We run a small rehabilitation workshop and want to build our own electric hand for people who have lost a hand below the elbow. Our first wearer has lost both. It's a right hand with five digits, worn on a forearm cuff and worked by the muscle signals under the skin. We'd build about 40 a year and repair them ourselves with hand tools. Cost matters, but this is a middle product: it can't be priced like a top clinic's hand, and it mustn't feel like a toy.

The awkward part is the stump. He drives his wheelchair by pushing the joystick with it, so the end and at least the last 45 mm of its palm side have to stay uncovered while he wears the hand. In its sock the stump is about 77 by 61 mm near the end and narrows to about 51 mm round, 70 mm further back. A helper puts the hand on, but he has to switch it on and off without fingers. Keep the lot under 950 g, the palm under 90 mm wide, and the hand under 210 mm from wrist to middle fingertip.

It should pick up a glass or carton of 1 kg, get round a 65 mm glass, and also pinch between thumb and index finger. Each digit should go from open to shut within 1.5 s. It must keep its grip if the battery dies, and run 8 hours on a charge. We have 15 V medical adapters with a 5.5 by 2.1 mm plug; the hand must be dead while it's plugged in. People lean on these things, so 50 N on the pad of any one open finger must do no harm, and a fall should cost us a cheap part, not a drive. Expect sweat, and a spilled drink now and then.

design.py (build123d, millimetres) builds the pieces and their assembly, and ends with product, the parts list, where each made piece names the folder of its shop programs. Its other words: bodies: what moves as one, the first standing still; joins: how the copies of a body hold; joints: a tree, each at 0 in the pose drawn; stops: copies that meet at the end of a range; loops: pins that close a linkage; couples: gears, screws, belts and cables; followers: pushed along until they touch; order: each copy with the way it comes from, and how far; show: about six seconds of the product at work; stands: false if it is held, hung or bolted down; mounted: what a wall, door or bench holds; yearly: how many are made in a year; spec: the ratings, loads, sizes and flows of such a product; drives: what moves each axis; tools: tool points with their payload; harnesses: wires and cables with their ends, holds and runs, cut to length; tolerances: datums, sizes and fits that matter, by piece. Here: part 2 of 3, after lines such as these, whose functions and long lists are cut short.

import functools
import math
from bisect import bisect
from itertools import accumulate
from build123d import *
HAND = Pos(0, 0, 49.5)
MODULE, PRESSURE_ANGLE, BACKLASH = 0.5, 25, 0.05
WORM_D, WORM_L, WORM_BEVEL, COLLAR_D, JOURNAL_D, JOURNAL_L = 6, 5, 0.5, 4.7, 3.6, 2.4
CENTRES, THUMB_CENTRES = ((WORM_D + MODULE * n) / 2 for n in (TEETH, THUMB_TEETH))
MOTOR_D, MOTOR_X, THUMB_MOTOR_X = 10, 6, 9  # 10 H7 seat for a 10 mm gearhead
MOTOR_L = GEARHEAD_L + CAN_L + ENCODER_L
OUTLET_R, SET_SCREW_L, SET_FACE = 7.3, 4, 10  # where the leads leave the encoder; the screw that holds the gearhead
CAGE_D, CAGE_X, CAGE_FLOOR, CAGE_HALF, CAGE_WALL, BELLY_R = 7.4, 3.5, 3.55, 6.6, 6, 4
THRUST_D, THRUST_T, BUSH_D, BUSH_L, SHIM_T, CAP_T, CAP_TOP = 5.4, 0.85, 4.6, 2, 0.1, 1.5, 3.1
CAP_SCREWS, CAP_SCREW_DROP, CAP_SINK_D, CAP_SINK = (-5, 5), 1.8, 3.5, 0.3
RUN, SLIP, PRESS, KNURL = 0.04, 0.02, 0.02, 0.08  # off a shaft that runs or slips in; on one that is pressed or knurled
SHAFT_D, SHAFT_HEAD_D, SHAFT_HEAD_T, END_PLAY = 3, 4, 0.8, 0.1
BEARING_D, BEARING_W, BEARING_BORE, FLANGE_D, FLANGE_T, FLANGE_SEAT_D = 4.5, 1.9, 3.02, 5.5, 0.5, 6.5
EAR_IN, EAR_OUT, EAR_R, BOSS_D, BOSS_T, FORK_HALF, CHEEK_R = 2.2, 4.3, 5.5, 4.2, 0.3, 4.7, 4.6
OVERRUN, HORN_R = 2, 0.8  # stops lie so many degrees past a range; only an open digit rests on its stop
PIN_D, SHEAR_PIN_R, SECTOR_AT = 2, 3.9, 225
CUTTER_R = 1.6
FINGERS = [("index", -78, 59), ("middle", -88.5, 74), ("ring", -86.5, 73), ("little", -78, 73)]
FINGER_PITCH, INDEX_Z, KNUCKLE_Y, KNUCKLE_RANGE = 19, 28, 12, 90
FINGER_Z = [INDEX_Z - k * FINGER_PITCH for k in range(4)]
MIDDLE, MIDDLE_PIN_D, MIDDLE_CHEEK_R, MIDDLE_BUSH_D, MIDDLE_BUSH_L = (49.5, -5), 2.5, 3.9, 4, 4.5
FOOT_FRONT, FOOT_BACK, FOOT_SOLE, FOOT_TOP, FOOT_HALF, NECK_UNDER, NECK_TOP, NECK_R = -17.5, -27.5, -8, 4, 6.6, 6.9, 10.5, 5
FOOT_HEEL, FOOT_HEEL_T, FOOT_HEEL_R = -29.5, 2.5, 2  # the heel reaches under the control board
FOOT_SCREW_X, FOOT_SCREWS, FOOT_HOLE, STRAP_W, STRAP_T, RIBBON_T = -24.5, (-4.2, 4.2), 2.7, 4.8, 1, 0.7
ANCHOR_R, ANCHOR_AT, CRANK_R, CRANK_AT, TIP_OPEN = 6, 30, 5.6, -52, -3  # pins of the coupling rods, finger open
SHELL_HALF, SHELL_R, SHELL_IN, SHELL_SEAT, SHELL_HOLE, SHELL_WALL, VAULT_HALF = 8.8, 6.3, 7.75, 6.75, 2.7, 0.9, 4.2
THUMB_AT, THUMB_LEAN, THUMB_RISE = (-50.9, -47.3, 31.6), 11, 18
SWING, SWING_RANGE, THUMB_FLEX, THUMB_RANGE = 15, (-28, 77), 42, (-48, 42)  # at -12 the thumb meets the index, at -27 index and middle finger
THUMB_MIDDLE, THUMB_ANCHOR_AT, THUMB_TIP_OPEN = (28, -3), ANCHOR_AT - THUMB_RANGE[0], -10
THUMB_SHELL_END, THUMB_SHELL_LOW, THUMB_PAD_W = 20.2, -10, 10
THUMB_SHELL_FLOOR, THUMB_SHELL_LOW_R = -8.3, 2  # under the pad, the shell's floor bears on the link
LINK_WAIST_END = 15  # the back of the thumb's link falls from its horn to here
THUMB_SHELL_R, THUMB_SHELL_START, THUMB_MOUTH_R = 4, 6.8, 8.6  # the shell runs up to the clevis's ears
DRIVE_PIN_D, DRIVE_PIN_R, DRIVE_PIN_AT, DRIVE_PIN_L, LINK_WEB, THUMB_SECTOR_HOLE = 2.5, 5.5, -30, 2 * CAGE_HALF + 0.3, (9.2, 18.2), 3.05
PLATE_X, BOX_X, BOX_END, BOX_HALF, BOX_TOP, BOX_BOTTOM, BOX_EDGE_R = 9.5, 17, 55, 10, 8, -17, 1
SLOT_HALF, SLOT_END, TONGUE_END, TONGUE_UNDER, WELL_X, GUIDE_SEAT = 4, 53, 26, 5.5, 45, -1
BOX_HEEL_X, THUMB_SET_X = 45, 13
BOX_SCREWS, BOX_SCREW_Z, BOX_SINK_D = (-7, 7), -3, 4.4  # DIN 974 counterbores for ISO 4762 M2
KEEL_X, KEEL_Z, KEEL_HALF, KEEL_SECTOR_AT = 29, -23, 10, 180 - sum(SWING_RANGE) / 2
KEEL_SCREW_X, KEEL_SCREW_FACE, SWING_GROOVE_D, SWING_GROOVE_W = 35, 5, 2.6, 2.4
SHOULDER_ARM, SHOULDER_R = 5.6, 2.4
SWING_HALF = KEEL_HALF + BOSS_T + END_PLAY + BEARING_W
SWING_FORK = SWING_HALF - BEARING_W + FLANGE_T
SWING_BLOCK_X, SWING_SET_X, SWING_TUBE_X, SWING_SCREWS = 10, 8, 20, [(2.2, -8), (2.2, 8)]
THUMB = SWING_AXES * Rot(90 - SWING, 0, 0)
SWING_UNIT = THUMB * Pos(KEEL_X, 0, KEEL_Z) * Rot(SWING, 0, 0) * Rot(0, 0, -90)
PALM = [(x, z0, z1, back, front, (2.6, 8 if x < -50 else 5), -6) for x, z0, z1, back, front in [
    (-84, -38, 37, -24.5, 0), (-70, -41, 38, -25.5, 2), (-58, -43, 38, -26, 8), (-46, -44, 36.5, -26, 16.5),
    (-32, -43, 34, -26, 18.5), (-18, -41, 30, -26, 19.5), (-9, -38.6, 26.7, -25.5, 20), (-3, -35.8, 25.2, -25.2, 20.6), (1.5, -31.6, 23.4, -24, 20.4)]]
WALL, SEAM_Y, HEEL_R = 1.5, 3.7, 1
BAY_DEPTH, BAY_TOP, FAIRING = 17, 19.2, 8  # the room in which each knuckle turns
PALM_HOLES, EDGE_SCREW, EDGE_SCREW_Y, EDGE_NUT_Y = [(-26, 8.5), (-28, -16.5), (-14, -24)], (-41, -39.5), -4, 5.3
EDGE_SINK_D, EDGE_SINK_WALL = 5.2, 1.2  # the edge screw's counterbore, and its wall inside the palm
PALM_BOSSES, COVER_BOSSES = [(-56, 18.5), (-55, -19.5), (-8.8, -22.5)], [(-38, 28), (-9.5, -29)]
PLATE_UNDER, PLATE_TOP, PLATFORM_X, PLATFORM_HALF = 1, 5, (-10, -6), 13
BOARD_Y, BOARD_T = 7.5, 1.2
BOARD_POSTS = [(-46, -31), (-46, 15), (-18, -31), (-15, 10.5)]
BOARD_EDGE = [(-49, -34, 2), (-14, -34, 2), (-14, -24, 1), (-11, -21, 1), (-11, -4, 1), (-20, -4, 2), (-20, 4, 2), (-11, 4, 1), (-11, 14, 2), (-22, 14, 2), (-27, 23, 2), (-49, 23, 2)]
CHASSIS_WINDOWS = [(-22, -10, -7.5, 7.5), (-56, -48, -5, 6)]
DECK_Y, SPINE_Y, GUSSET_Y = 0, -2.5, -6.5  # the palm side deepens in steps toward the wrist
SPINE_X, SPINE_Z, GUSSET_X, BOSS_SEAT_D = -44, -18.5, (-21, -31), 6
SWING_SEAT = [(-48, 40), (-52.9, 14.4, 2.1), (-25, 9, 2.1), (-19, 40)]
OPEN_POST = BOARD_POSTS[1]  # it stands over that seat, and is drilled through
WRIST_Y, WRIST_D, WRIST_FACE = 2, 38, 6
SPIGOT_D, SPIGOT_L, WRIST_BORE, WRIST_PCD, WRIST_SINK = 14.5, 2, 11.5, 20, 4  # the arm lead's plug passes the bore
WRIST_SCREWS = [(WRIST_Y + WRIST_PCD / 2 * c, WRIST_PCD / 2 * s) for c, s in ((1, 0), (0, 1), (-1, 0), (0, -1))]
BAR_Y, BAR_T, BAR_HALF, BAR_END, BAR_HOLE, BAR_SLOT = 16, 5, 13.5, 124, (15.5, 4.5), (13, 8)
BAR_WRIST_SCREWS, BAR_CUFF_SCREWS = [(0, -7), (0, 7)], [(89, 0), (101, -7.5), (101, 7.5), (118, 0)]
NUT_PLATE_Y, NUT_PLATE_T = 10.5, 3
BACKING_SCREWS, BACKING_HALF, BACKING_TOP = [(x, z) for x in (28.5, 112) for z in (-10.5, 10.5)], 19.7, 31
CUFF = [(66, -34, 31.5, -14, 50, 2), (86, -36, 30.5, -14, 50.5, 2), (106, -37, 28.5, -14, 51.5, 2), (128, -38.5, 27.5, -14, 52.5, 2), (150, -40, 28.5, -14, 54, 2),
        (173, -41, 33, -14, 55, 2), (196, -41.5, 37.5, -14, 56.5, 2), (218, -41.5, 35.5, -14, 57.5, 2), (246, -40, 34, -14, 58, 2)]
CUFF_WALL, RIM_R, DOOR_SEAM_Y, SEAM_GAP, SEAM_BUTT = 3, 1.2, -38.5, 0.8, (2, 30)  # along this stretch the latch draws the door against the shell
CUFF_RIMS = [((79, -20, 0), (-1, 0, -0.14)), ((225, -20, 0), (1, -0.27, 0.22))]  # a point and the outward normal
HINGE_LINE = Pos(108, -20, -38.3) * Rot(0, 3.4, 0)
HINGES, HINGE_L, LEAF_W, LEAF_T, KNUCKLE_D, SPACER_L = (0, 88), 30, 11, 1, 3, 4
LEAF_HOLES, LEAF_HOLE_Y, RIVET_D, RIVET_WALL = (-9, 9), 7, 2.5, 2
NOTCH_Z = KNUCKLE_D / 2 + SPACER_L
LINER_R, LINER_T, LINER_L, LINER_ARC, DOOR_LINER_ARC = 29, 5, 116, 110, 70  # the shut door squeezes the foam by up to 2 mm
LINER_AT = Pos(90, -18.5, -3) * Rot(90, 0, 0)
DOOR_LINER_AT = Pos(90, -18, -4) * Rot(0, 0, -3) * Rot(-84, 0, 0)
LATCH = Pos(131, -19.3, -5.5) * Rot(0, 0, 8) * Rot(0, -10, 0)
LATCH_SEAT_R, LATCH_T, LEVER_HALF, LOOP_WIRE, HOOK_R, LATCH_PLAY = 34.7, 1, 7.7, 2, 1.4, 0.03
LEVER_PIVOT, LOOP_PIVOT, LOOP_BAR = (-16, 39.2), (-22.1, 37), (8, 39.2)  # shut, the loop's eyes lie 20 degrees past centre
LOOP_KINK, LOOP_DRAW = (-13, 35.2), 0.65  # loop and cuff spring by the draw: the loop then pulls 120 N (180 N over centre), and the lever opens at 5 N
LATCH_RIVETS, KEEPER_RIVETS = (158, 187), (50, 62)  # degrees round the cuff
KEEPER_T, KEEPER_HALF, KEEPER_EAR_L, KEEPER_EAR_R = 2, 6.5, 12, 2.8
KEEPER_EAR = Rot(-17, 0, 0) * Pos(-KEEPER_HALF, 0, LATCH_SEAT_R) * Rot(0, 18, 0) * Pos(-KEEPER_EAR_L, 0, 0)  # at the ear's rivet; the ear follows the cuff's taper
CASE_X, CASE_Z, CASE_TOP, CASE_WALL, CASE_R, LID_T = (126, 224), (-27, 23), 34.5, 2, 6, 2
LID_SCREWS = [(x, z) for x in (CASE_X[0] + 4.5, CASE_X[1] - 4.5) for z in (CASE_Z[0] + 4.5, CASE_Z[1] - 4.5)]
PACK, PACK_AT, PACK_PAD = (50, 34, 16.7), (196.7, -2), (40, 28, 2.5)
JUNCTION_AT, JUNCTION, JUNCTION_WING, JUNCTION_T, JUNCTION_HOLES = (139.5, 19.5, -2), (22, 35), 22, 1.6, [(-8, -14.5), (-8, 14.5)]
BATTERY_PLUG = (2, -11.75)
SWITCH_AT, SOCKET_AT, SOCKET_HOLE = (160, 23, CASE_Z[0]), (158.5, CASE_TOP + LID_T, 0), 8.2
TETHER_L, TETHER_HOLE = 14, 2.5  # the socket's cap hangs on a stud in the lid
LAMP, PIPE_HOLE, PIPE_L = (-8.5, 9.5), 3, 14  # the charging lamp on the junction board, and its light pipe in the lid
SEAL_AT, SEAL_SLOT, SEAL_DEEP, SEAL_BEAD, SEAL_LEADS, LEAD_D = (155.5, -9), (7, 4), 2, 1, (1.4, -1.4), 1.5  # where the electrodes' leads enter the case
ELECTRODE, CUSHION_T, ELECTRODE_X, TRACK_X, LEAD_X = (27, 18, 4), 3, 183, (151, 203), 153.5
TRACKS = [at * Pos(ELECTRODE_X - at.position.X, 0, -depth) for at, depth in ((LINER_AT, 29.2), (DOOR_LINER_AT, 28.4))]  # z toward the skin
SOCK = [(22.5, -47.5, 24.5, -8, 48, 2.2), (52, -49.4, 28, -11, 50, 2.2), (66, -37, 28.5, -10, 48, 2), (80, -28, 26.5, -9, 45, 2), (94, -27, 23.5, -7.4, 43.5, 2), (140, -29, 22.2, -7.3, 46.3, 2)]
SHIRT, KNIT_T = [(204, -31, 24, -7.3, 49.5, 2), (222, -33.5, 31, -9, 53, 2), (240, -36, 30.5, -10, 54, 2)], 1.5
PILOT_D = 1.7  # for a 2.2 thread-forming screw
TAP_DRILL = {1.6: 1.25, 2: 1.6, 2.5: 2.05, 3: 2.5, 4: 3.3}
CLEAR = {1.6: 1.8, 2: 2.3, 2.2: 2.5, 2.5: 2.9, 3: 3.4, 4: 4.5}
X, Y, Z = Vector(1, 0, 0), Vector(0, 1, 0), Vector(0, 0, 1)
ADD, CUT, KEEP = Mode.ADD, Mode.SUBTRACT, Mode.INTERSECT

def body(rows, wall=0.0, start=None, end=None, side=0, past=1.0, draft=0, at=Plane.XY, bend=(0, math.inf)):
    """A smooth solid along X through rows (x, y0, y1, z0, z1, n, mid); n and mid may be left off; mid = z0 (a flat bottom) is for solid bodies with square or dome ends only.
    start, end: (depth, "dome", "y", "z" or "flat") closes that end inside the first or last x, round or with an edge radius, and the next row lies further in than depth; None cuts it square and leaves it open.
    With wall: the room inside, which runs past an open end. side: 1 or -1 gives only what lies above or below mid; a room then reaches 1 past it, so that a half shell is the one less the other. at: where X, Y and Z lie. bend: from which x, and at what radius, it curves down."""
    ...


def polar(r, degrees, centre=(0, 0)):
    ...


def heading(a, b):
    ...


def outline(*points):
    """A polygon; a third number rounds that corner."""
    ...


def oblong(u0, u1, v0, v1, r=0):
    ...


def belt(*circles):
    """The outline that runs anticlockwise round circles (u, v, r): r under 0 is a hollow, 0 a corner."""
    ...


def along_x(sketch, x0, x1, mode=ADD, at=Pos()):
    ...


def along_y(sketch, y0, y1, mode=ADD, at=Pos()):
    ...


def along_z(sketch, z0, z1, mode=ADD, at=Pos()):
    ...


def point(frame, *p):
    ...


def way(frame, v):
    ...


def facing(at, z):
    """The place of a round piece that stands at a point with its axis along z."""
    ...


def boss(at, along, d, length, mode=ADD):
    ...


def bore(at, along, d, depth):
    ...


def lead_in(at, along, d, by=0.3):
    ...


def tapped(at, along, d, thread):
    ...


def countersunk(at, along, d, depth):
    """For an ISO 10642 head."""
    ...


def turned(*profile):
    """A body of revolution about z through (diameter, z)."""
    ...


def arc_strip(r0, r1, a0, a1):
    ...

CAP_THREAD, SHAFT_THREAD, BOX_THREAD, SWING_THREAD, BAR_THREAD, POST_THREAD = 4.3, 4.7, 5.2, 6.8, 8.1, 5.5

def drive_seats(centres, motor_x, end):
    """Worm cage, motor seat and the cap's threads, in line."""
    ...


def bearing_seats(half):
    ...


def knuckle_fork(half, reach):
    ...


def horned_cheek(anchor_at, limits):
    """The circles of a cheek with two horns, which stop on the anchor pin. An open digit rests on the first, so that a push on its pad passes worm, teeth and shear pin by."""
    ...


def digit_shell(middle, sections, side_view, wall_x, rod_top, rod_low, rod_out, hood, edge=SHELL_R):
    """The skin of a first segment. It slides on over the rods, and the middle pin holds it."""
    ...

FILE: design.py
# ---------------------------------------------------------------- thumb

def make_thumb_link():
    with BuildPart() as p:
        along_y(belt((0, 0, CHEEK_R), (*polar(DRIVE_PIN_R, DRIVE_PIN_AT), DRIVE_PIN_D / 2 + 1.2), (9.9, -3.4, -1.8), (16.8, -8.1, 0), (LINK_WEB[1], -7.9, 0), (*polar(CRANK_R, -153, THUMB_MIDDLE), -CUTTER_R),
                     (*THUMB_MIDDLE, MIDDLE_CHEEK_R), (LINK_WAIST_END, 4.9, -4), *horned_cheek(THUMB_ANCHOR_AT, THUMB_RANGE)), -CAGE_HALF, CAGE_HALF)
        for x0, x1 in ((-10, LINK_WEB[0]), (LINK_WEB[1], 40)):
            along_z(oblong(x0, x1, -FORK_HALF, FORK_HALF, CUTTER_R), -15, 10, CUT)
        bearing_seats(CAGE_HALF)
        for (x, z), d in ((THUMB_MIDDLE, MIDDLE_PIN_D), (polar(DRIVE_PIN_R, DRIVE_PIN_AT), DRIVE_PIN_D)):
            bore((x, -10, z), Y, d, 20)
    return p.part


def make_thumb_shell():
    rod_top, rod_out = 1.1, 14.5
    with BuildPart() as p:
        digit_shell(THUMB_MIDDLE, [(x, THUMB_SHELL_LOW, top, THUMB_SHELL_LOW_R) for x, top in ((5, 6.9), (20, 5.4), (33, 4.2))], [(THUMB_SHELL_START, -1.6, 0), (11, -1.6, 0), (14.5, -4.5, 0), (18.2, -12, 0), (THUMB_SHELL_END, -12, 0)],
                    THUMB_SHELL_END, rod_top, THUMB_SHELL_FLOOR, rod_out, 5, THUMB_SHELL_R)
        bore((0, -10, 0), Y, 2 * THUMB_MOUTH_R, 20)
        along_y(outline((0, 0), (rod_out, 0), (rod_out, rod_top), (THUMB_SHELL_START, 4.2), (0, 4.2)), -SHELL_IN, SHELL_IN, CUT)
        along_x(outline((-VAULT_HALF, 0), (VAULT_HALF, 0), (VAULT_HALF, 4.2, 2.5), (-VAULT_HALF, 4.2, 2.5)), 0, THUMB_SHELL_END - SHELL_WALL, CUT)
    return p.part


def make_thumb_pad():
    """A rubber bead round the lower corner of the thumb's shell, on which wide things bear."""
    x, z = THUMB_SHELL_END, THUMB_SHELL_LOW
    with BuildPart() as p:
        along_z(outline((x - 2.9, z), (x - 2.1, z - 1.6, 1), (x + 1.1, z - 1.6, 1.8), (x + 1.1, z + 0.2), (x, z + 0.2), (x, z)), 0, THUMB_PAD_W)
    return p.part


THUMB_ANCHOR = polar(ANCHOR_R, 180 - THUMB_ANCHOR_AT)
CAGE_TOP = 3 - THUMB_CENTRES


def make_thumb_clevis():
    with BuildPart() as p:
        along_y(belt((-0.2, BOX_TOP - 4, 4), (-1.9, CAGE_TOP + 2.1, -2.1), (-CAGE_X, CAGE_TOP, 0), (-CAGE_X, -10, 0), (12, -10, 0), (12, BOX_TOP, 0)), -EAR_OUT, EAR_OUT)
        boss((0, -EAR_OUT - BOSS_T, 0), Y, BOSS_D, 2 * (EAR_OUT + BOSS_T))
        along_y(oblong(-CAGE_X, BOX_X, BOX_BOTTOM, CAGE_TOP), -CAGE_HALF, CAGE_HALF)
        along_y(outline((5, CAGE_TOP), (PLATE_X, CAGE_TOP, 2.1), (PLATE_X, 0), (12, 0), (12, -10), (5, -10)), -CAGE_HALF, CAGE_HALF)
        along_y(outline((PLATE_X, -11, 2), (BOX_X, -11), (BOX_X, BOX_TOP), (PLATE_X, BOX_TOP, 2)), -BOX_HALF, BOX_HALF)
        along_y(outline((PLATE_X, -14, 2), (BOX_X, -14), (BOX_X, CAGE_TOP), (PLATE_X, CAGE_TOP)), 0, BOX_HALF)  # for the motor's set screw
        bore((THUMB_SET_X, 0, -THUMB_CENTRES), Y, 2, BOX_HALF)
        along_y(outline((12, 0), (BOX_X, 0), (BOX_X, TONGUE_UNDER, 2.1), (TONGUE_END, TONGUE_UNDER), (TONGUE_END, BOX_TOP), (12, BOX_TOP)), 0.03 - SLOT_HALF, SLOT_HALF - 0.03)
        along_x(oblong(-EAR_IN, EAR_IN, -9.3, 12, CUTTER_R), -8, THUMB_MOTOR_X - 0.9, CUT)
        along_x(oblong(-EAR_IN, EAR_IN, -4.6, 12, CUTTER_R), -8, THUMB_MOTOR_X, CUT)
        drive_seats(THUMB_CENTRES, THUMB_MOTOR_X, BOX_X)
        for (x, z), d in (((0, 0), SHAFT_D), (THUMB_ANCHOR, PIN_D)):
            bore((x, -5, z), Y, d, 10)
        for y in BOX_SCREWS:
            bore((PLATE_X, y, BOX_SCREW_Z), X, CLEAR[2], BOX_X - PLATE_X)
            bore((PLATE_X, y, BOX_SCREW_Z), X, BOX_SINK_D, 2)
    return p.part


KEEL_PIN = polar(SHEAR_PIN_R, 90 - KEEL_SECTOR_AT, (0, KEEL_Z))


def box_side():
    return outline((BOX_X, BOX_BOTTOM), (BOX_HEEL_X, BOX_BOTTOM, 4), (BOX_END, -5, 4), (BOX_END, BOX_TOP, BOX_EDGE_R), (BOX_X, BOX_TOP))


def make_thumb_box():
    with BuildPart() as p:
        along_y(box_side(), -BOX_HALF, BOX_HALF)
        along_x(outline((-7.5, BOX_BOTTOM), (7.5, BOX_BOTTOM), (BOX_HALF, -14.5), (BOX_HALF, BOX_TOP, BOX_EDGE_R), (-BOX_HALF, BOX_TOP, BOX_EDGE_R), (-BOX_HALF, -14.5)), BOX_X, BOX_END, KEEP)
        along_x(belt((0, KEEL_Z, EAR_R), (7.5, BOX_BOTTOM, 0), (-7.5, BOX_BOTTOM, 0)), KEEL_X - KEEL_HALF, KEEL_X + KEEL_HALF)
        boss((KEEL_X - KEEL_HALF - BOSS_T, 0, KEEL_Z), X, BOSS_D, 2 * (KEEL_HALF + BOSS_T))
        along_y(oblong(KEEL_X - EAR_IN, KEEL_X + EAR_IN, -32, BOX_BOTTOM - 0.5, 2.02), -8, 8, CUT)
        for (y, z), d in (((0, KEEL_Z), SHAFT_D), (KEEL_PIN, PIN_D)):
            bore((BOX_X, y, z), X, d, 24)
        bore((KEEL_SCREW_X, KEEL_SCREW_FACE, KEEL_Z), Y, 4, BOX_HALF)
        tapped((KEEL_SCREW_X, KEEL_SCREW_FACE, KEEL_Z), -Y, 2, KEEL_SCREW_FACE)
        along_z(oblong(10, SLOT_END, -SLOT_HALF, SLOT_HALF, SLOT_HALF), GUIDE_SEAT, BOX_TOP, CUT)
        along_z(oblong(10, WELL_X + 6, -SLOT_HALF, SLOT_HALF, SLOT_HALF), -9, BOX_TOP, CUT)
        along_z(oblong(WELL_X, SLOT_END, -SLOT_HALF, SLOT_HALF, SLOT_HALF), -20, BOX_TOP, CUT)
        bore((BOX_X, 0, -THUMB_CENTRES), X, MOTOR_D + 0.2, THUMB_MOTOR_X + MOTOR_L + 0.5 - BOX_X)
        for y in BOX_SCREWS:
            tapped((BOX_X, y, BOX_SCREW_Z), X, 2, BOX_THREAD)
    return p.part


def make_ribbon_guide():
    """A saddle to which the ribbon is bonded, a rounded hood, and a tube with a rounded mouth that lines the well."""
    half, well = SLOT_HALF - 0.15, (WELL_X + SLOT_HALF, 0, GUIDE_SEAT)
    with BuildPart() as tube:
        boss(well, -Z, 2 * half, GUIDE_SEAT - BOX_BOTTOM)
        along_y(box_side(), -5, 5, KEEP)
        bore(well, -Z, 2 * (half - 0.8), GUIDE_SEAT - BOX_BOTTOM)
        fillet([e for e in tube.edges(Select.NEW) if e.bounding_box().max.Z < GUIDE_SEAT - 1], 0.4)
    with BuildPart() as p:
        along_z(outline((41, -half), (SLOT_END - 0.15, -half, half), (SLOT_END - 0.15, half, half), (41, half)), GUIDE_SEAT, 9)
        along_y(outline((41, GUIDE_SEAT), (54, GUIDE_SEAT), (54, 8.5, 8), (41, 8.5)), -5, 5, KEEP)
        along_x(outline((-half, -2), (half, -2), (half, 8.5, 1.8), (-half, 8.5, 1.8)), 40, 55, KEEP)
        add(tube.part)
        along_y(outline((40, -2), (50.6, -2), (50.6, 7.4, 6.5), (40, 7.4)), -3, 3, CUT)
        along_y(belt((29.2, 1.5, 2.3), (42, 2.6, 3.4), (34, 2.9, 2.7)), -half, half)
    return p.part


def swing_sole():
    """The face of the chassis in the swing unit's frame, z into the housing."""
    return Pos(0, 0, -(PLATE_UNDER - SWING_UNIT.position.Y) / math.cos(math.radians(THUMB_RISE))) * Rot(THUMB_RISE, 0, 0)


def swing_feet():
    """The mouths of the swing housing's threads, which lean with its sole."""
    return [point(swing_sole(), x, y + 1.5, 0) for x, y in SWING_SCREWS]


def make_swing_shaft():
    """A set screw in the keel bears in its groove; the thread in its end draws it out."""
    groove, length = KEEL_SCREW_X - KEEL_X + SWING_HALF, 2 * SWING_HALF
    z0, z1, d = groove - SWING_GROOVE_W / 2, groove + SWING_GROOVE_W / 2, SHAFT_D - SLIP
    with BuildPart() as p:
        turned((0, 0), (d, 0), (d, z0), (SWING_GROOVE_D, z0), (SWING_GROOVE_D, z1), (d, z1), (d, length - 0.3), (d - 0.6, length), (0, length))
        tapped((0, 0, 0), Z, 2, SHAFT_THREAD)
    return p.part


def make_swing_housing():
    """Each cheek has two shoulders, on which the underside of the thumb box stops."""
    top = CAGE_WALL - CENTRES
    stops = [(90 + limit + side * OVERRUN, side) for limit, side in zip(SWING_RANGE, (-1, 1))]
    low, high = [(*polar(SHOULDER_ARM, up + 90 * side, polar(BOX_BOTTOM - KEEL_Z - SHOULDER_R, up)), SHOULDER_R) for up, side in stops]
    with BuildPart() as p:
        along_y(belt((-CAGE_X, -30, 0), (SWING_BLOCK_X, -30, 0), (SWING_BLOCK_X, top, 0), low, (0, 0, CHEEK_R), high, (-CAGE_X - 2.1, -9.3, -2.1)), -SWING_HALF, SWING_HALF)
        along_z(oblong(-20, 20, -30, 30), -20, 0, CUT, swing_sole())
        along_x(oblong(-CAGE_HALF, CAGE_HALF, -CAGE_WALL - CENTRES, top, BELLY_R), SWING_BLOCK_X, SWING_TUBE_X)
        knuckle_fork(SWING_FORK, SWING_BLOCK_X)
        along_x(oblong(-SWING_FORK, SWING_FORK, -20, 0), -10, -CAGE_X, CUT)
        drive_seats(CENTRES, MOTOR_X, SWING_TUBE_X)
        bore((0, -SWING_HALF, 0), Y, BEARING_D, 2 * SWING_HALF)
        bore((SWING_SET_X, 0, -CENTRES), Y, 2, SET_FACE)
        bore((SWING_SET_X, SET_FACE, -CENTRES), Y, 3, SWING_HALF)
        for at in swing_feet():
            tapped(at, way(swing_sole(), Z), 3, SWING_THREAD)
    return p.part


# ---------------------------------------------------------------- palm

SEAT_Y = KNUCKLE_Y + FOOT_SOLE
KNUCKLES = [(x, z) for (_, x, _), z in zip(FINGERS, FINGER_Z)]
BASE_SCREWS = [(x - FOOT_SCREW_X, z + y) for x, z in KNUCKLES for y in FOOT_SCREWS]
SWING_FEET = [(p.X, p.Z) for p in (point(SWING_UNIT, at) for at in swing_feet())]

def make_chassis():
    """A plate on a spine, with a gusset on each side of the arm lead's window. 100 N on the four middle joints bends it with 50 MPa (130 in the window's corner)."""
    x0, x1 = PLATFORM_X
    low, high = CHASSIS_WINDOWS[0][2:]
    index, middle, ring, little = (x + BAY_DEPTH + 1.8 for x, _ in KNUCKLES)
    with BuildPart() as p:
        along_y(outline((index, 34.4, 3), (index, 16.5, 2.1), (middle, 16.5, 2), (middle, 4.2), (ring, 1, 3.1), (ring, -17.5, 2), (little, -17.5, 2.1), (little, -36.5, 1), (-42, -36.5, 2), (-42, -21, 3.1),
                        (-22, -21, 3.1), (-22, -35, 2), (-14, -35, 4), (x1, -32, 2), (x1, 15, 1), (-23, 15, 3.1), (-26, 26, 2), (-38, 32, 4), (-49, 34.4, 4)), DECK_Y, PLATE_TOP)
        along_y(outline(*SWING_SEAT), DECK_Y, PLATE_UNDER, CUT)
        along_y(outline((x1, PLATFORM_HALF), (-22, PLATFORM_HALF, 2), (-30, 1, 6.5), (SPINE_X, 1, 3), (SPINE_X, SPINE_Z, 3), (x1, SPINE_Z)), SPINE_Y, PLATE_UNDER)
        for x, z0, z1 in zip(GUSSET_X, (PLATFORM_HALF, low), (high, SPINE_Z)):
            along_y(outline((x1, z0), (x, z0, 2), (x, z1, 2), (x1, z1)), GUSSET_Y, SPINE_Y)
        along_y(oblong(x0 - 3.1, x1, low, high), GUSSET_Y, SPINE_Y)
        for window in CHASSIS_WINDOWS:
            along_y(oblong(*window, 3.1), GUSSET_Y, PLATE_TOP, CUT)
        along_y(oblong(x0, x1, -PLATFORM_HALF, PLATFORM_HALF), WRIST_Y - PLATFORM_HALF, WRIST_Y + PLATFORM_HALF)
        bore((x1, WRIST_Y, 0), -X, SPIGOT_D, x1 - x0 + 1)
        for y, z in WRIST_SCREWS:
            tapped((x1, y, z), -X, 3, 5.2)
        for x, z in BOARD_POSTS:
            boss((x, PLATE_TOP, z), Y, 4.6, BOARD_Y - PLATE_TOP)
        for x, z in KNUCKLES:
            along_y(oblong(x, x - FOOT_HEEL + 0.05, z - FOOT_HALF - 0.05 - 3 * (z == FINGER_Z[-1]), z + FOOT_HALF + 0.05 + 3 * (z == INDEX_Z), CUTTER_R), SEAT_Y, PLATE_TOP, CUT)
        for x, z in BOARD_POSTS:
            tapped((x, BOARD_Y, z), -Y, 2, POST_THREAD)
        bore((OPEN_POST[0], BOARD_Y, OPEN_POST[1]), -Y, TAP_DRILL[2], BOARD_Y - DECK_Y)
        for holes, d in ((COVER_BOSSES, 2), (BASE_SCREWS, 2.5), (PALM_BOSSES, CLEAR[2.2])):
            for x, z in holes:
                bore((x, DECK_Y, z), Y, d, 10)
        for x, z in PALM_BOSSES:
            bore((x, DECK_Y, z), Y, BOSS_SEAT_D, PLATE_UNDER - DECK_Y)
        for x, z in SWING_FEET:
            countersunk((x, PLATE_TOP, z), -Y, 3, 5)
    return p.part


def knuckle_bays(by):
    for k, (x, z) in enumerate(KNUCKLES):
        low, high = z - FINGER_PITCH / 2 - by, z + FINGER_PITCH / 2 + by + 10 * (k == 0)
        along_z(outline((-100, -30), (x + BAY_DEPTH + by, -30), (x + BAY_DEPTH + by, BAY_TOP + by, 2 + by), (-100, BAY_TOP + by)), low, high, CUT)
    edge = [(x + FAIRING + by, z + side * 6) for x, z in KNUCKLES for side in (1, -1)]
    along_y(outline((edge[0][0], 50), *[(*p, 3) for p in edge[1:-1]], (edge[-1][0], -50), (-100, -50), (-100, 50)), -30, 40, CUT)


def thumb_hollow(by):
    """The room that the heel of the thumb box takes when the thumb swings across the palm."""
    with BuildPart() as p:
        along_y(offset(box_side(), by, mode=Mode.PRIVATE).face(), -BOX_HALF - by, BOX_HALF + by)
        along_x(oblong(-BOX_HALF - by, BOX_HALF + by, BOX_BOTTOM - by, 20, 2.5 + by), 0, 70, KEEP)
    return SWING_UNIT * Rot(0, 0, 90) * Rot(OVERRUN - SWING_RANGE[0], 0, 0) * Pos(-KEEL_X, 0, -KEEL_Z) * p.part


@functools.cache
def palm_skin():
    """Palm shell and back cover as one hollow body, with their bosses."""
    ends = dict(end=(HEEL_R, "flat"), at=Plane.XZ)
    with BuildPart() as room:
        add(body(PALM, WALL, **ends))
        knuckle_bays(1.2)
        add(thumb_hollow(0.5 + WALL), mode=CUT)
        for x, z in PALM_BOSSES:
            bore((x, PLATE_UNDER, z), -Y, 5.4, 30)
        for x, z in COVER_BOSSES:
            bore((x, PLATE_TOP, z), Y, 6.6, 30)
        along_y(oblong(EDGE_SCREW[0] - 4, EDGE_SCREW[0] + 4, -55, EDGE_SCREW[1] + 2.7, 1), -30, 30, CUT)
        bore((EDGE_SCREW[0], EDGE_SCREW_Y + EDGE_SINK_WALL, EDGE_SCREW[1]), -Y, EDGE_SINK_D + 2 * EDGE_SINK_WALL, 20)
    with BuildPart() as p:
        add(body(PALM, **ends))
        knuckle_bays(0)
        add(thumb_hollow(0.5), mode=CUT)
        add(room.part, mode=CUT)
        bore((PLATFORM_X[1] - 0.3, WRIST_Y, 0), X, WRIST_D + 0.5, 12)
    return p.part


def make_palm_shell():
    with BuildPart() as p:
        add(palm_skin())
        along_y(oblong(-100, 10, -60, 60), SEAM_Y, 40, CUT)
        for x, z in PALM_BOSSES:
            bore((x, PLATE_UNDER, z), -Y, PILOT_D, 6.5)
        for x, z in PALM_HOLES:
            bore((x, PLATE_UNDER, z), -Y, 1.8, 30)
        at = (EDGE_SCREW[0], EDGE_SCREW_Y, EDGE_SCREW[1])
        bore(at, Y, CLEAR[2.5], 10)
        bore(at, -Y, EDGE_SINK_D, 20)
        # Window for the swing unit and the thumb's leads
        for rear, floor in ((22, -11.5), (6, -16)):
            along_z(oblong(-10.2, SWING_BLOCK_X + 0.25, -SWING_HALF - 0.8, rear, 1.5), floor, 15, CUT, SWING_UNIT)
        along_x(oblong(-CAGE_HALF - 0.3, CAGE_HALF + 0.3, -14, CAGE_WALL - CENTRES + 0.3, BELLY_R), 8, 13, CUT, SWING_UNIT)
    return p.part


def make_back_cover():
    with BuildPart() as p:
        add(palm_skin())
        along_y(oblong(-100, 10, -60, 60), -40, SEAM_Y, CUT)
        for x, z in KNUCKLES:
            along_x(oblong(0, KNUCKLE_Y + NECK_TOP + 0.3, z - FOOT_HALF - 0.4, z + FOOT_HALF + 0.4), -100, x + BAY_DEPTH + 4, CUT)
        along_x(oblong(0, BAR_Y + BAR_T + 0.3, -BAR_HALF - 0.3, BAR_HALF + 0.3), PLATFORM_X[1], 5, CUT)
        for x, z in COVER_BOSSES:
            bore((x, PLATE_TOP, z), Y, CLEAR[2], 3)
            bore((x, PLATE_TOP + 2.5, z), Y, 4.5, 30)
        x, z = EDGE_SCREW
        bore((x, SEAM_Y, z), Y, CLEAR[2.5], 6)
        along_y(outline((x - 2.6, z + 4), (x - 2.6, z - 1.5), (x, z - 3), (x + 2.6, z - 1.5), (x + 2.6, z + 4)), EDGE_NUT_Y, EDGE_NUT_Y + 2.2, CUT)  # slot for an ISO 4032 M2.5 nut
    return p.part


def make_control_board():
    with BuildPart() as p:
        along_z(outline(*[(x, -z, r) for x, z, r in BOARD_EDGE]), 0, BOARD_T)
        for x, z in BOARD_POSTS:
            bore((x, -z, 0), Z, 2.2, BOARD_T)
    return p.part


# ---------------------------------------------------------------- wrist and bar

ADAPTER = [(SPIGOT_D - 0.8, PLATFORM_X[1] - SPIGOT_L), (SPIGOT_D - RUN, PLATFORM_X[1] - SPIGOT_L + 0.4), (SPIGOT_D - RUN, PLATFORM_X[1]), (WRIST_D, PLATFORM_X[1]), (WRIST_D, WRIST_FACE - 0.5), (WRIST_D - 1, WRIST_FACE)]


def make_wrist_adapter():
    """Its z lies along the arm, and its flat for the bar faces +y."""
    with BuildPart() as p:
        turned((WRIST_BORE, ADAPTER[0][1]), *ADAPTER, (WRIST_BORE, WRIST_FACE))
        along_z(oblong(-20, 20, BAR_Y - WRIST_Y, 25), -10, 10, CUT)
        lead_in((0, 0, WRIST_FACE), -Z, WRIST_BORE, 0.5)
        lead_in((0, 0, ADAPTER[0][1]), Z, WRIST_BORE, 0.5)
        for y, z in WRIST_SCREWS:
            bore((z, y - WRIST_Y, WRIST_FACE), -Z, CLEAR[3], 14)
            bore((z, y - WRIST_Y, WRIST_FACE), -Z, 6, WRIST_SINK)
        for x, z in BAR_WRIST_SCREWS:
            tapped((z, BAR_Y - WRIST_Y, x), -Y, 4, BAR_THREAD)
    return p.part


def make_bar():
    with BuildPart() as p:
        along_y(oblong(PLATFORM_X[1], BAR_END, -BAR_HALF, BAR_HALF, 3), BAR_Y, BAR_Y + BAR_T)
        for x, z in BAR_WRIST_SCREWS + BAR_CUFF_SCREWS:
            countersunk((x, BAR_Y + BAR_T, z), -Y, 4, BAR_T)
        for x, z in BACKING_SCREWS:
            bore((x, BAR_Y, z), Y, 2, BAR_T)
        along_y(centred(BAR_HOLE, BAR_SLOT, 0, 2.5), BAR_Y, BAR_Y + BAR_T, CUT)
    return p.part


def make_lead_bush():
    """Lines the slot in the bar, and lets the arm lead's plug through."""
    with BuildPart() as p:
        along_z(centred((0, 0), BAR_SLOT, -0.15, 2.35), 0, BAR_T)
        along_z(centred((0, 0), BAR_SLOT, 0.8, 3), BAR_T, BAR_T + 0.9)
        along_z(centred((0, 0), BAR_SLOT, -1, 1.5), 0, BAR_T + 0.9, CUT)
        chamfer(p.faces().sort_by(Axis.Z)[-1].inner_wires()[0].edges(), 0.7)
    return p.part


def nut_plate_outline(by):
    front, low, high, rear = BAR_CUFF_SCREWS
    return belt(*[(*at, 4.2 + by) for at in (front, low, rear, high)])


def make_nut_plate():
    """Lies inside the cuff's wall, so that the bar's screws clamp the wall between two metal faces."""
    with BuildPart() as p:
        along_z(nut_plate_outline(0), 0, NUT_PLATE_T)
        for x, y in BAR_CUFF_SCREWS:
            bore((x, y, 0), Z, 4, NUT_PLATE_T)
    return p.part


def make_bar_backing():
    back = BAR_Y + BAR_T
    with BuildPart() as p:
        along_x(outline((BAR_Y, -BACKING_HALF, 0.8), (BACKING_TOP, -BACKING_HALF, 11), (BACKING_TOP, BACKING_HALF, 11), (BAR_Y, BACKING_HALF, 0.8)), WRIST_FACE + 0.5, CASE_X[0] - 0.3)
        along_z(outline((0, 21), (14, 32), (0, 32)), -25, 25, CUT)
        along_x(oblong(BAR_Y, back, -BAR_HALF - 0.2, BAR_HALF + 0.2), 0, CASE_X[0], CUT)
        along_x(outline((BAR_Y, -11.5), (BACKING_TOP - WALL, -11.5, 3), (BACKING_TOP - WALL, 11.5, 3), (BAR_Y, 11.5)), 13, CASE_X[0], CUT)  # way for the arm lead
        along_y(centred(BAR_HOLE, BAR_SLOT, 1.1, 3), back, back + 1.2, CUT)
        for x, z in BACKING_SCREWS:
            boss((x, back, z), Y, 6.4, 8.6)
            bore((x, back, z), Y, CLEAR[2], 2)
            bore((x, back + 2, z), Y, 4.4, 10)
    return p.part


# ---------------------------------------------------------------- cuff

def leaf_holes(side):
    return [HINGE_LINE * Pos(x + dx, side * LEAF_HOLE_Y, 0) for x in HINGES for dx in LEAF_HOLES]


def latch_holes():
    """Where the rivets of latch and keeper enter the cuff, z outward."""
    return [*[LATCH * facing((0, *polar(LATCH_SEAT_R, a)), (0, *polar(1, a))) for a in LATCH_RIVETS + KEEPER_RIVETS], LATCH * KEEPER_EAR]


def keeper_ear():
    return belt((0, 0, KEEPER_EAR_R), (KEEPER_EAR_L, -KEEPER_EAR_R, 0), (KEEPER_EAR_L, KEEPER_EAR_R, 0))


def latch_seats(r0, r1, by):
    """The ground that the keeper and the round-ended latch base cover."""
    half = 6.6 + by
    with BuildPart() as p:
        for a0, a1 in ((43, 82), (124, 200)):
            along_x(arc_strip(r0, r1, a0 - 2 * by, a1 + 2 * by), -8, 8)
        along_y(oblong(-half, half, -10.1 - by, 60, half), -50, 50, KEEP)
    return p.part


def liner_section(r0, r1, arc):
    return arc_strip(r0, r1, -90 - arc / 2, -90 + arc / 2)


@functools.cache
def cuff_tube():
    """Cuff shell and door as one body, with the seats of liners, hinges and latch."""
    with BuildPart() as room:
        add(body(CUFF, CUFF_WALL, at=Plane.XZ))
        for x in HINGES:
            along_y(outline((x - 28, -2), (x + 32, -2), (x + 21, NOTCH_Z + 3.6), (x - 17, NOTCH_Z + 3.6)), -30, 30, CUT, HINGE_LINE)
        for at, arc in ((LINER_AT, LINER_ARC), (DOOR_LINER_AT, DOOR_LINER_ARC)):
            along_x(liner_section(LINER_R, 45, arc + 2), -1, LINER_L + 1, CUT, at)
    with BuildPart() as p:
        add(body(CUFF, at=Plane.XZ))
        add(LATCH * latch_seats(31.5, LATCH_SEAT_R + 0.3, 0))
        along_z(keeper_ear(), -2, 0, ADD, LATCH * KEEPER_EAR)
        along_z(oblong(-KEEPER_EAR_R - 0.3, KEEPER_EAR_L + 1, -KEEPER_EAR_R - 0.3, 12, 1), 0, 5, CUT, LATCH * KEEPER_EAR)
        add(LATCH * latch_seats(LATCH_SEAT_R, 40, 0.2), mode=CUT)
        add(room.part, mode=CUT)
        for at, out in CUFF_RIMS:
            bore(at, out, 200, 60)
            fillet(p.faces().filter_by(Plane(at, z_dir=out)).edges(), RIM_R)
        for x in HINGES:
            along_y(outline((x - 21, -3), (x + 23, -3), (x + 17, NOTCH_Z), (x - 14, NOTCH_Z)), -30, 30, CUT, HINGE_LINE)
        for at in TRACKS:
            along_z(oblong(TRACK_X[0] - ELECTRODE_X, TRACK_X[1] - ELECTRODE_X, -ELECTRODE[1] / 2 - 0.3, ELECTRODE[1] / 2 + 0.3, 3), -1.2, 0, ADD, at)
            along_z(oblong(TRACK_X[0] - ELECTRODE_X, TRACK_X[1] - ELECTRODE_X, -ELECTRODE[1] / 2 - 0.3, ELECTRODE[1] / 2 + 0.3, 3), 0, 4, CUT, at)
        seats = [at * Pos(0, 0, NOTCH_Z) for side in (-1, 1) for at in leaf_holes(side)] + [at * Rot(180, 0, 0) for at in latch_holes()]
        for at in seats:
            bore(at.position, way(at, Z), RIVET_D + 0.1, RIVET_WALL)
            bore(point(at, 0, 0, RIVET_WALL), way(at, Z), 5.4, 6)
    return p.part


def door_side(gap):
    """All that lies on the door's side of the two seams, which open to a vee under the hinges."""
    y = DOOR_SEAM_Y - HINGE_LINE.position.Y
    return outline((gap + math.copysign(12, gap), -11), (gap, 1), (gap, 36), (y + gap, 36), (y + gap, 100), (-70, 100), (-70, -11))


def make_cuff_door():
    with BuildPart() as p:
        add(cuff_tube())
        along_x(door_side(-SEAM_GAP / 2), -60, 160, KEEP, HINGE_LINE)
    return p.part


def centred(at, size, by=0, r=0):
    return oblong(at[0] - size[0] / 2 - by, at[0] + size[0] / 2 + by, at[1] - size[1] / 2 - by, at[1] + size[1] / 2 + by, r)


JUNCTION_POSTS = [(JUNCTION_AT[0] + x, JUNCTION_AT[2] - y) for x, y in JUNCTION_HOLES]
PIPE_AT = (JUNCTION_AT[0] + LAMP[0], CASE_TOP + LID_T, JUNCTION_AT[2] - LAMP[1])


def make_cuff_shell():
    with BuildPart() as case:
        along_y(oblong(*CASE_X, *CASE_Z, CASE_R), -10, CASE_TOP)
        add(body(CUFF, CUFF_WALL / 2, at=Plane.XZ), mode=CUT)
        along_x(arc_strip(30, 40, 42, 90), -9, 9, CUT, LATCH)
    with BuildPart() as butt:
        add(cuff_tube())
        y = DOOR_SEAM_Y - HINGE_LINE.position.Y
        along_x(oblong(y - SEAM_GAP / 2, y + SEAM_GAP / 2, 40, 100), *SEAM_BUTT, KEEP, HINGE_LINE)
    with BuildPart() as pad:
        along_y(oblong(81.5, CASE_X[0] + 2, -BAR_HALF, BAR_HALF, 3), -5, BAR_Y)
        add(body(CUFF, CUFF_WALL / 3, at=Plane.XZ), mode=CUT)
    with BuildPart() as p:
        add(cuff_tube())
        along_x(door_side(SEAM_GAP / 2), -60, 160, CUT, HINGE_LINE)
        add(butt.part)
        add(case.part)
        add(pad.part)
        along_y(oblong(CASE_X[0] + CASE_WALL, CASE_X[1] - CASE_WALL, CASE_Z[0] + CASE_WALL, CASE_Z[1] - CASE_WALL, CASE_R - CASE_WALL), BAR_Y, CASE_TOP, CUT)
        for x, z in LID_SCREWS:
            boss((x, BAR_Y, z), Y, 5.6, CASE_TOP - BAR_Y)
            bore((x, CASE_TOP, z), -Y, PILOT_D, 9)
        for x, z in JUNCTION_POSTS:
            boss((x, BAR_Y, z), Y, 5, JUNCTION_AT[1] - BAR_Y)
            bore((x, JUNCTION_AT[1], z), -Y, PILOT_D, 9)
        for side in (-1, 1):  # ribs that hold the battery
            x, z = PACK_AT[0] - PACK[0] / 2 - 0.3, PACK_AT[1] + side * (PACK[1] / 2 + 0.3)
            along_y(outline((x - 1.2, z - side * 4), (x, z - side * 4), (x, z), (x + 40, z), (x + 40, z + side * 1.2), (x - 1.2, z + side * 1.2)), BAR_Y, BAR_Y + 9)
        for x, z in BAR_CUFF_SCREWS:
            bore((x, BAR_Y, z), -Y, CLEAR[4], 8)
        along_y(nut_plate_outline(0.3), 0, NUT_PLATE_Y + NUT_PLATE_T, CUT)
        along_x(oblong(20, BACKING_TOP - 2.5, -8.5, 8.5, 1.5), CASE_X[0] - 1, CASE_X[0] + 3, CUT)  # the arm lead's plug passes here
        along_y(centred(SEAL_AT, SEAL_SLOT, 0, 1), 0, BAR_Y, CUT)  # the electrodes' plugs pass here, before the seal is poured
        along_y(centred(SEAL_AT, SEAL_SLOT, SEAL_BEAD, 2), 0, BAR_Y - SEAL_DEEP, CUT)
        along_z(centred(SWITCH_AT, (19.2, 12.9)), CASE_Z[0], CASE_Z[0] + CASE_WALL, CUT)  # panel cut-out of a 21 x 15 rocker
    return p.part


def make_lead_seal():
    """Sealant round the electrodes' leads, with a bead on each side of the floor: it shuts the only way from the limb into the case, and takes their pull."""
    with BuildPart() as p:
        along_y(centred(SEAL_AT, SEAL_SLOT, 0, 1), BAR_Y - SEAL_DEEP, BAR_Y)
        for y in (BAR_Y - SEAL_DEEP - SEAL_BEAD, BAR_Y):
            along_y(centred(SEAL_AT, SEAL_SLOT, SEAL_BEAD, 2), y, y + SEAL_BEAD)
        for x in SEAL_LEADS:
            bore((SEAL_AT[0] + x, 0, SEAL_AT[1]), Y, LEAD_D, CASE_TOP)
    return p.part


def make_case_lid():
    with BuildPart() as p:
        along_y(oblong(*CASE_X, *CASE_Z, CASE_R), CASE_TOP, CASE_TOP + LID_T)
        fillet(p.edges().group_by(Axis.Y)[-1], 1.2)
        for x, z in LID_SCREWS:
            bore((x, CASE_TOP, z), Y, CLEAR[2.2], LID_T)
        bore(SOCKET_AT, -Y, SOCKET_HOLE, LID_T)
        bore(Vector(SOCKET_AT) + Z * TETHER_L, -Y, TETHER_HOLE, LID_T)
        bore(PIPE_AT, -Y, PIPE_HOLE, LID_T)  # for a 3 mm panel light pipe
    return p.part


def make_battery_pad():
    with BuildPart() as p:
        along_z(centred((0, 0), PACK_PAD, 0, 3), 0, PACK_PAD[2])
    return p.part


def make_junction_board():
    with BuildPart() as p:
        x, y = JUNCTION[0] / 2, JUNCTION[1] / 2
        along_z(outline((x, y, 2), (-x, y, 2), (-x, -y, 2), (-x / 2, -y, 1), (-x / 2, -JUNCTION_WING, 2), (x, -JUNCTION_WING, 2)), 0, JUNCTION_T)
        for x, y in JUNCTION_HOLES:
            bore((x, y, 0), Z, 2.5, JUNCTION_T)
        bore((BATTERY_PLUG[0] + 4.32, BATTERY_PLUG[1] - 3, 0), Z, 3, JUNCTION_T)  # for the peg of a Micro-Fit 3.0 socket
    return p.part


LINER_WINDOW, LINER_SLIT, WINDOW_ARC = [x - LINER_AT.position.X for x in TRACK_X], 5.5, 48


def liner(arc, side):
    """A window over the electrode's track, and a slit from it to the lower edge for the lead."""
    x0, x1 = LINER_WINDOW
    with BuildPart() as p:
        along_x(liner_section(LINER_R - LINER_T, LINER_R, arc), 0, LINER_L)
        along_x(liner_section(20, 35, WINDOW_ARC), x0, x1, CUT)
        along_x(arc_strip(20, 35, -90, -90 + side * arc), x0, x0 + LINER_SLIT, CUT)
    return p.part


def make_shell_liner():
    return liner(LINER_ARC, -1)


def make_door_liner():
    return liner(DOOR_LINER_ARC, 1)


def make_electrode_cushion():
    with BuildPart() as p:
        along_z(centred((0, 0), ELECTRODE, 0, 3), 0, CUSHION_T)
    return p.part


# ---------------------------------------------------------------- bought units

def hinge_leaf(side, knuckles):
    r = KNUCKLE_D / 2
    along_z(oblong(-HINGE_L / 2, HINGE_L / 2, side * (r + 0.2), side * LEAF_W, 1), r - LEAF_T, r)
    for x0, x1 in knuckles:
        boss((x0, 0, 0), X, KNUCKLE_D, x1 - x0)
        along_z(oblong(x0, x1, 0, side * 4), r - LEAF_T, r)
    for x in LEAF_HOLES:
        bore((x, side * LEAF_HOLE_Y, 0), Z, RIVET_D + 0.1, r)


def make_hinge_fixed():
    with BuildPart() as p:
        hinge_leaf(1, [(-HINGE_L / 2, -5), (5, HINGE_L / 2)])
        boss((-5, 0, 0), X, 1.5, 10)
    return p.part


def make_hinge_moving():
    with BuildPart() as p:
        hinge_leaf(-1, [(-4.9, 4.9)])
        bore((-5, 0, 0), X, 1.56, 10)
    return p.part


def latch_strap(a0, a1, half, thickness, rivets):
    """A strip round the cuff, with holes for its rivets."""
    along_x(arc_strip(LATCH_SEAT_R, LATCH_SEAT_R + thickness, a0, a1), -half, half)
    for a in rivets:
        bore((0, 0, 0), (0, *polar(1, a)), RIVET_D + 0.1, 40)


def make_latch_base():
    half = LEVER_HALF - LATCH_T - 0.1
    with BuildPart() as p:
        latch_strap(125, 197, half, LATCH_T, LATCH_RIVETS)
        along_y(oblong(-half, half, -10, 60, half), -50, 0, KEEP)
        for side in (-1, 1):
            along_x(belt((*LEVER_PIVOT, 2.4), *[(*polar(LATCH_SEAT_R + 0.6, a), 0) for a in (140, 132, 125)]), side * (half - LATCH_T), side * half)
        boss((-LEVER_HALF - 0.1, *LEVER_PIVOT), X, 2.5, 2 * LEVER_HALF + 0.2)
        for side in (-1, 1):
            boss((side * (LEVER_HALF + 0.1), *LEVER_PIVOT), X * side, 4, 0.8)
    return p.part


LEVER_BACK = [(-22.5, 40.5), (-40.5, 5), (-45.5, -1.5)]


def make_latch_lever():
    (a, b, c), t = LEVER_BACK, LATCH_T
    with BuildPart() as p:
        along_x(outline((a[0] + 2.5, a[1] + 1), (*a, 2), (*b, 2), c, (c[0] + 0.8, c[1] - 0.6), (b[0] + 0.85, b[1] - 0.55, 3), (a[0] + 0.7, a[1] - 0.8, 1), (a[0] + 2.9, a[1] + 0.1)), -LEVER_HALF, LEVER_HALF)
        along_y(oblong(-LEVER_HALF, LEVER_HALF, c[1] - 0.6, 60, 2.5), -60, 0, KEEP)
        for side in (-1, 1):
            for flange in (belt((*LEVER_PIVOT, 3.3), (a[0] + 0.6, a[1] - 0.6, 0), (-31, 22.6, 0), (-22.3, 32, 0)), outline((a[0], a[1] - 1.2), (b[0] + 1.6, b[1] + 2), (b[0] + 4.4, b[1] + 2.6, 1), (a[0] + 2, a[1] - 2.4))):
                along_x(flange, side * (LEVER_HALF - t), side * LEVER_HALF)
        # Beads frame the lever's face. The upper one is a channel, in which the loop's ends lie.
        top, low = (Vector(0, *a) + Vector(0, b[0] - a[0], b[1] - a[1]) * f + Y * 0.2 for f in (0.07, 0.98))
        channel, channel_r = polar(0.8, 90, LOOP_PIVOT), 1.5
        along_x(Pos(channel) * arc_strip(channel_r - 0.3, channel_r + t, 100, 206), -LEVER_HALF, LEVER_HALF)
        boss(low + X * (0.2 - LEVER_HALF), X, 1.4, 2 * LEVER_HALF - 0.4)
        for side in (-1, 1):
            boss(top + X * side * (LEVER_HALF - 0.9), low - top, 1.2, (low - top).length)
        bore((t - LEVER_HALF, *channel), X, 2 * channel_r, 2 * (LEVER_HALF - t))
        bore((-10, *LEVER_PIVOT), X, 2.5 + 2 * LATCH_PLAY, 20)
        bore((-10, *LOOP_PIVOT), X, LOOP_WIRE + 2 * LATCH_PLAY, 20)
    return p.part


def make_latch_loop():
    """At its free length, which is shorter than it sits by the play of hook and pivots and by its draw. Its ends meet under the lever."""
    out = LEVER_HALF + 0.1 + LOOP_WIRE / 2
    eye = polar(HOOK_R - LOOP_WIRE / 2 + 2 * LATCH_PLAY + LOOP_DRAW, heading(LOOP_PIVOT, LOOP_BAR), LOOP_PIVOT)
    half = [(0.1, *eye), (out + 0.9, *eye), (out + 0.9, *LOOP_KINK), (out + 0.9, *LOOP_BAR)]
    with BuildPart() as p:
        with BuildLine() as path:
            FilletPolyline(*half, *[(-x, y, z) for x, y, z in half[::-1]], radius=1.4)
        with BuildSketch(Plane(half[0], z_dir=X)):
            Circle(LOOP_WIRE / 2)
        sweep(path=path.line)
    return p.part


def make_latch_keeper():
    """A low hook, which leans so that the loop nests in its curl. The pull over centre bends it with 100 MPa."""
    toe, curl = 79.5, (80, 192)
    inner, outer = (polar(r, curl[1], LOOP_BAR) for r in (HOOK_R, HOOK_R + KEEPER_T))
    with BuildPart() as p:
        latch_strap(44, toe, KEEPER_HALF, KEEPER_T, KEEPER_RIVETS)
        along_x(Pos(LOOP_BAR) * arc_strip(HOOK_R, HOOK_R + KEEPER_T, *curl), -KEEPER_HALF, KEEPER_HALF)
        along_x(outline(inner, outer, polar(LATCH_SEAT_R + 0.4, toe + 1.5), polar(LATCH_SEAT_R, toe), polar(LATCH_SEAT_R + 1, toe - 1.5)), -KEEPER_HALF, KEEPER_HALF)
        along_z(keeper_ear(), 0, KEEPER_T, ADD, KEEPER_EAR)
        bore(KEEPER_EAR.position, way(KEEPER_EAR, Z), RIVET_D + 0.1, KEEPER_T)
    return p.part


def make_spacer():
    with BuildPart() as p:
        along_z(hexagon(4.5), 0, SPACER_L)
        bore((0, 0, 0), Z, RIVET_D + 0.1, SPACER_L)
    return p.part


def make_battery():
    with BuildPart() as p:
        along_x(oblong(-PACK[1] / 2, PACK[1] / 2, 0, PACK[2], 2), -PACK[0] / 2, PACK[0] / 2)
    return p.part


def make_electrode():
    with BuildPart() as p:
        along_z(centred((0, 0), ELECTRODE, 0, 3), 0, ELECTRODE[2] - 0.5)
        for x in (-9, 0, 9):
            along_z(centred((x, 0), (4, 12), 0, 1), 1, ELECTRODE[2])
    return p.part


def make_switch():
    with BuildPart() as p:
        along_z(centred((0, 0), (19, 12.7)), -11, 0)
        along_z(centred((0, 0), (21, 15)), 0, 2)
        along_y(outline((-9.5, -7), (9.5, -7), (10.1, -2.1), (-10.1, -2.1)), -2, 2)
        along_y(outline((-8.3, 2), (8.3, 2), (8.3, 5.1), (0, 3.2), (-8.3, 3.1)), -5, 5)
        for x in (-3.5, 3.5):
            along_z(centred((x, 0), (0.8, 4.8)), -17.1, -11)
    return p.part


def make_socket():
    with BuildPart() as p:
        turned((0, -13), (6.5, -13), (6.5, -8), (8, -8), (8, 0), (10, 0), (10, 2), (5.6, 2), (5.6, -7), (2, -7), (2, 0), (0, 0))  # for a 5.5 x 2.1 barrel plug
    return p.part

def make_socket_cap():
    """A plug for the socket's mouth, with a tab to pull it by and a tether."""
    with BuildPart() as p:
        along_z(belt((0, 0, 5.5), (0, 6.5, 2)), 2, 3)
        along_z(oblong(-1.5, 1.5, -TETHER_L, 0), 2, 3)
        turned((2.6, -1), (5.2, -1), (5.9, -0.4), (5.9, 2), (2.6, 2))
        for d, z0, z1 in ((4.5, 0, 3), (TETHER_HOLE + 0.1, -LID_T, 0), (TETHER_HOLE + 0.8, -LID_T - 1, -LID_T)):
            boss((0, -TETHER_L, z0), Z, d, z1 - z0)
    return p.part


def make_light_pipe():
    """Shows the charging lamp through the lid. The glue under its head seals the hole."""
    with BuildPart() as p:
        turned((0, -PIPE_L), (PIPE_HOLE - 0.2, -PIPE_L), (PIPE_HOLE - 0.2, 0), (PIPE_HOLE + 1, 0), (PIPE_HOLE + 1, 0.4), (PIPE_HOLE, 0.9), (0, 0.9))
    return p.part


def make_nut(d, flats, height):
    with BuildPart() as p:
        along_z(hexagon(flats), 0, height)
        bore((0, 0, 0), Z, d, height)
    return p.part


def make_sock():
    with BuildPart() as p:
        add(body(SOCK, start=(19, "dome"), at=Plane.XZ))
        add(body([(25.5, *SOCK[0][1:]), *SOCK[1:]], KNIT_T, start=(19, "dome"), at=Plane.XZ), mode=CUT)
    return p.part


def make_shirt_sleeve():
    with BuildPart() as p:
        add(body(SHIRT, at=Plane.XZ))
        add(body(SHIRT, KNIT_T, at=Plane.XZ), mode=CUT)
    return p.part


def hexagon(flats):
    return outline(*[polar(flats / math.sqrt(3), 60 * k) for k in range(6)])


def make_screw(kind, d, length):
    """ISO 4762 cap, ISO 7045 pan, ISO 10642 countersunk, ISO 4026 set screw, or thread-forming pan head."""
    head = {"cap": [(d, 0), (1.5 * d + 0.8, 0), (1.5 * d + 0.8, 0.9 * d), (1.4 * d + 0.7, d), (0, d)],
            "pan": [(d, 0), (2 * d, 0), (2 * d, 0.36 * d), (1.7 * d, 0.62 * d), (1.2 * d, 0.8 * d), (0, 0.8 * d)],
            "tapping": [(d, 0), (1.9 * d, 0), (1.9 * d, 0.48 * d), (1.27 * d, 0.83 * d), (0, 0.83 * d)],
            "sunk": [(d, -0.62 * d), (2.24 * d, 0), (0, 0)], "set": [(d, 0), (0, 0)]}[kind]
    tip = [(0.2 * d, -length), (d, 0.8 * d - length)] if kind == "tapping" else [(0.76 * d, -length), (d, 0.12 * d - length)]
    top = head[-1][1]
    with BuildPart() as p:
        turned((0, -length), *tip, *head)
        for recess in [centred((0, 0), size) for size in ((d, 0.25 * d), (0.25 * d, d))] if kind in ("pan", "tapping") else [hexagon((0.45 if kind == "set" else 0.75) * d)]:
            along_z(recess, top - 0.45 * d, top, CUT)
    return p.part


def make_rivet(grip):
    head = [(RIVET_D, 0), (4.3, 0), (3.5, 0.85), (2, 1.35), (0, 1.5)]
    with BuildPart() as p:
        turned(*[(d, -grip - z) for d, z in head[::-1]], *head)
    return p.part


# ---------------------------------------------------------------- places

class Drive:
    """Where the pieces of one worm drive stand; the worm is turned into mesh with its sector."""

    def __init__(self, frame, teeth, sector_at, motor_x=MOTOR_X):
        self.axis = frame * Pos(0, 0, -(WORM_D + MODULE * teeth) / 2) * Rot(0, 90, 0)
        self.teeth = teeth
        self.worm = self.axis * Rot(0, 0, 180 - teeth * (sector_at - 270))
        self.motor, self.output = self.axis * Pos(0, 0, motor_x), self.worm * Pos(0, 0, motor_x)
        self.sector = frame * Rot(90, 0, 0) * Rot(0, 0, sector_at)
        self.bush = self.axis * Pos(0, 0, CAGE_FLOOR)
        self.shim = self.axis * Pos(0, 0, -CAGE_X - SHIM_T)
        self.cap = self.shim * Pos(0, 0, -CAP_T)
        self.screws = [self.cap * Pos(CAP_SCREW_DROP, y, CAP_SINK) * Rot(180, 0, 0) for y in CAP_SCREWS]


class Digit:
    """The four-bar chain of one digit: base, first segment, rods and tip."""

    def __init__(self, name, base, flex, middle, anchor_at, crank, rod):
        self.name, self.base, self.flex, self.first = name, base, flex, base * Rot(0, flex, 0)
        anchor, r = polar(ANCHOR_R, anchor_at + flex), math.hypot(*crank)
        span = math.dist(anchor, middle)
        angle = heading(middle, anchor) + math.degrees(math.acos((span ** 2 + r ** 2 - rod ** 2) / (2 * span * r)))
        self.tip = self.first * Pos(middle[0], 0, middle[1]) * Rot(0, heading((0, 0), crank) - angle, 0)
        self.rod = self.first * Pos(anchor[0], 0, anchor[1]) * Rot(0, -heading(anchor, polar(r, angle, middle)), 0)
        self.crank = self.tip * Pos(crank[0], 0, crank[1])


def inward(frame, y):
    """On a frame's Y axis at y, with z toward the middle."""
    return frame * Pos(0, y, 0) * Rot(math.copysign(90, y), 0, 0)


def from_back(x, y, z):
    """In the hand's frame, with z toward the back of the hand."""
    return HAND * Pos(x, y, z) * Rot(-90, 0, 0)


thumb_frame, swing_frame = HAND * THUMB, HAND * SWING_UNIT
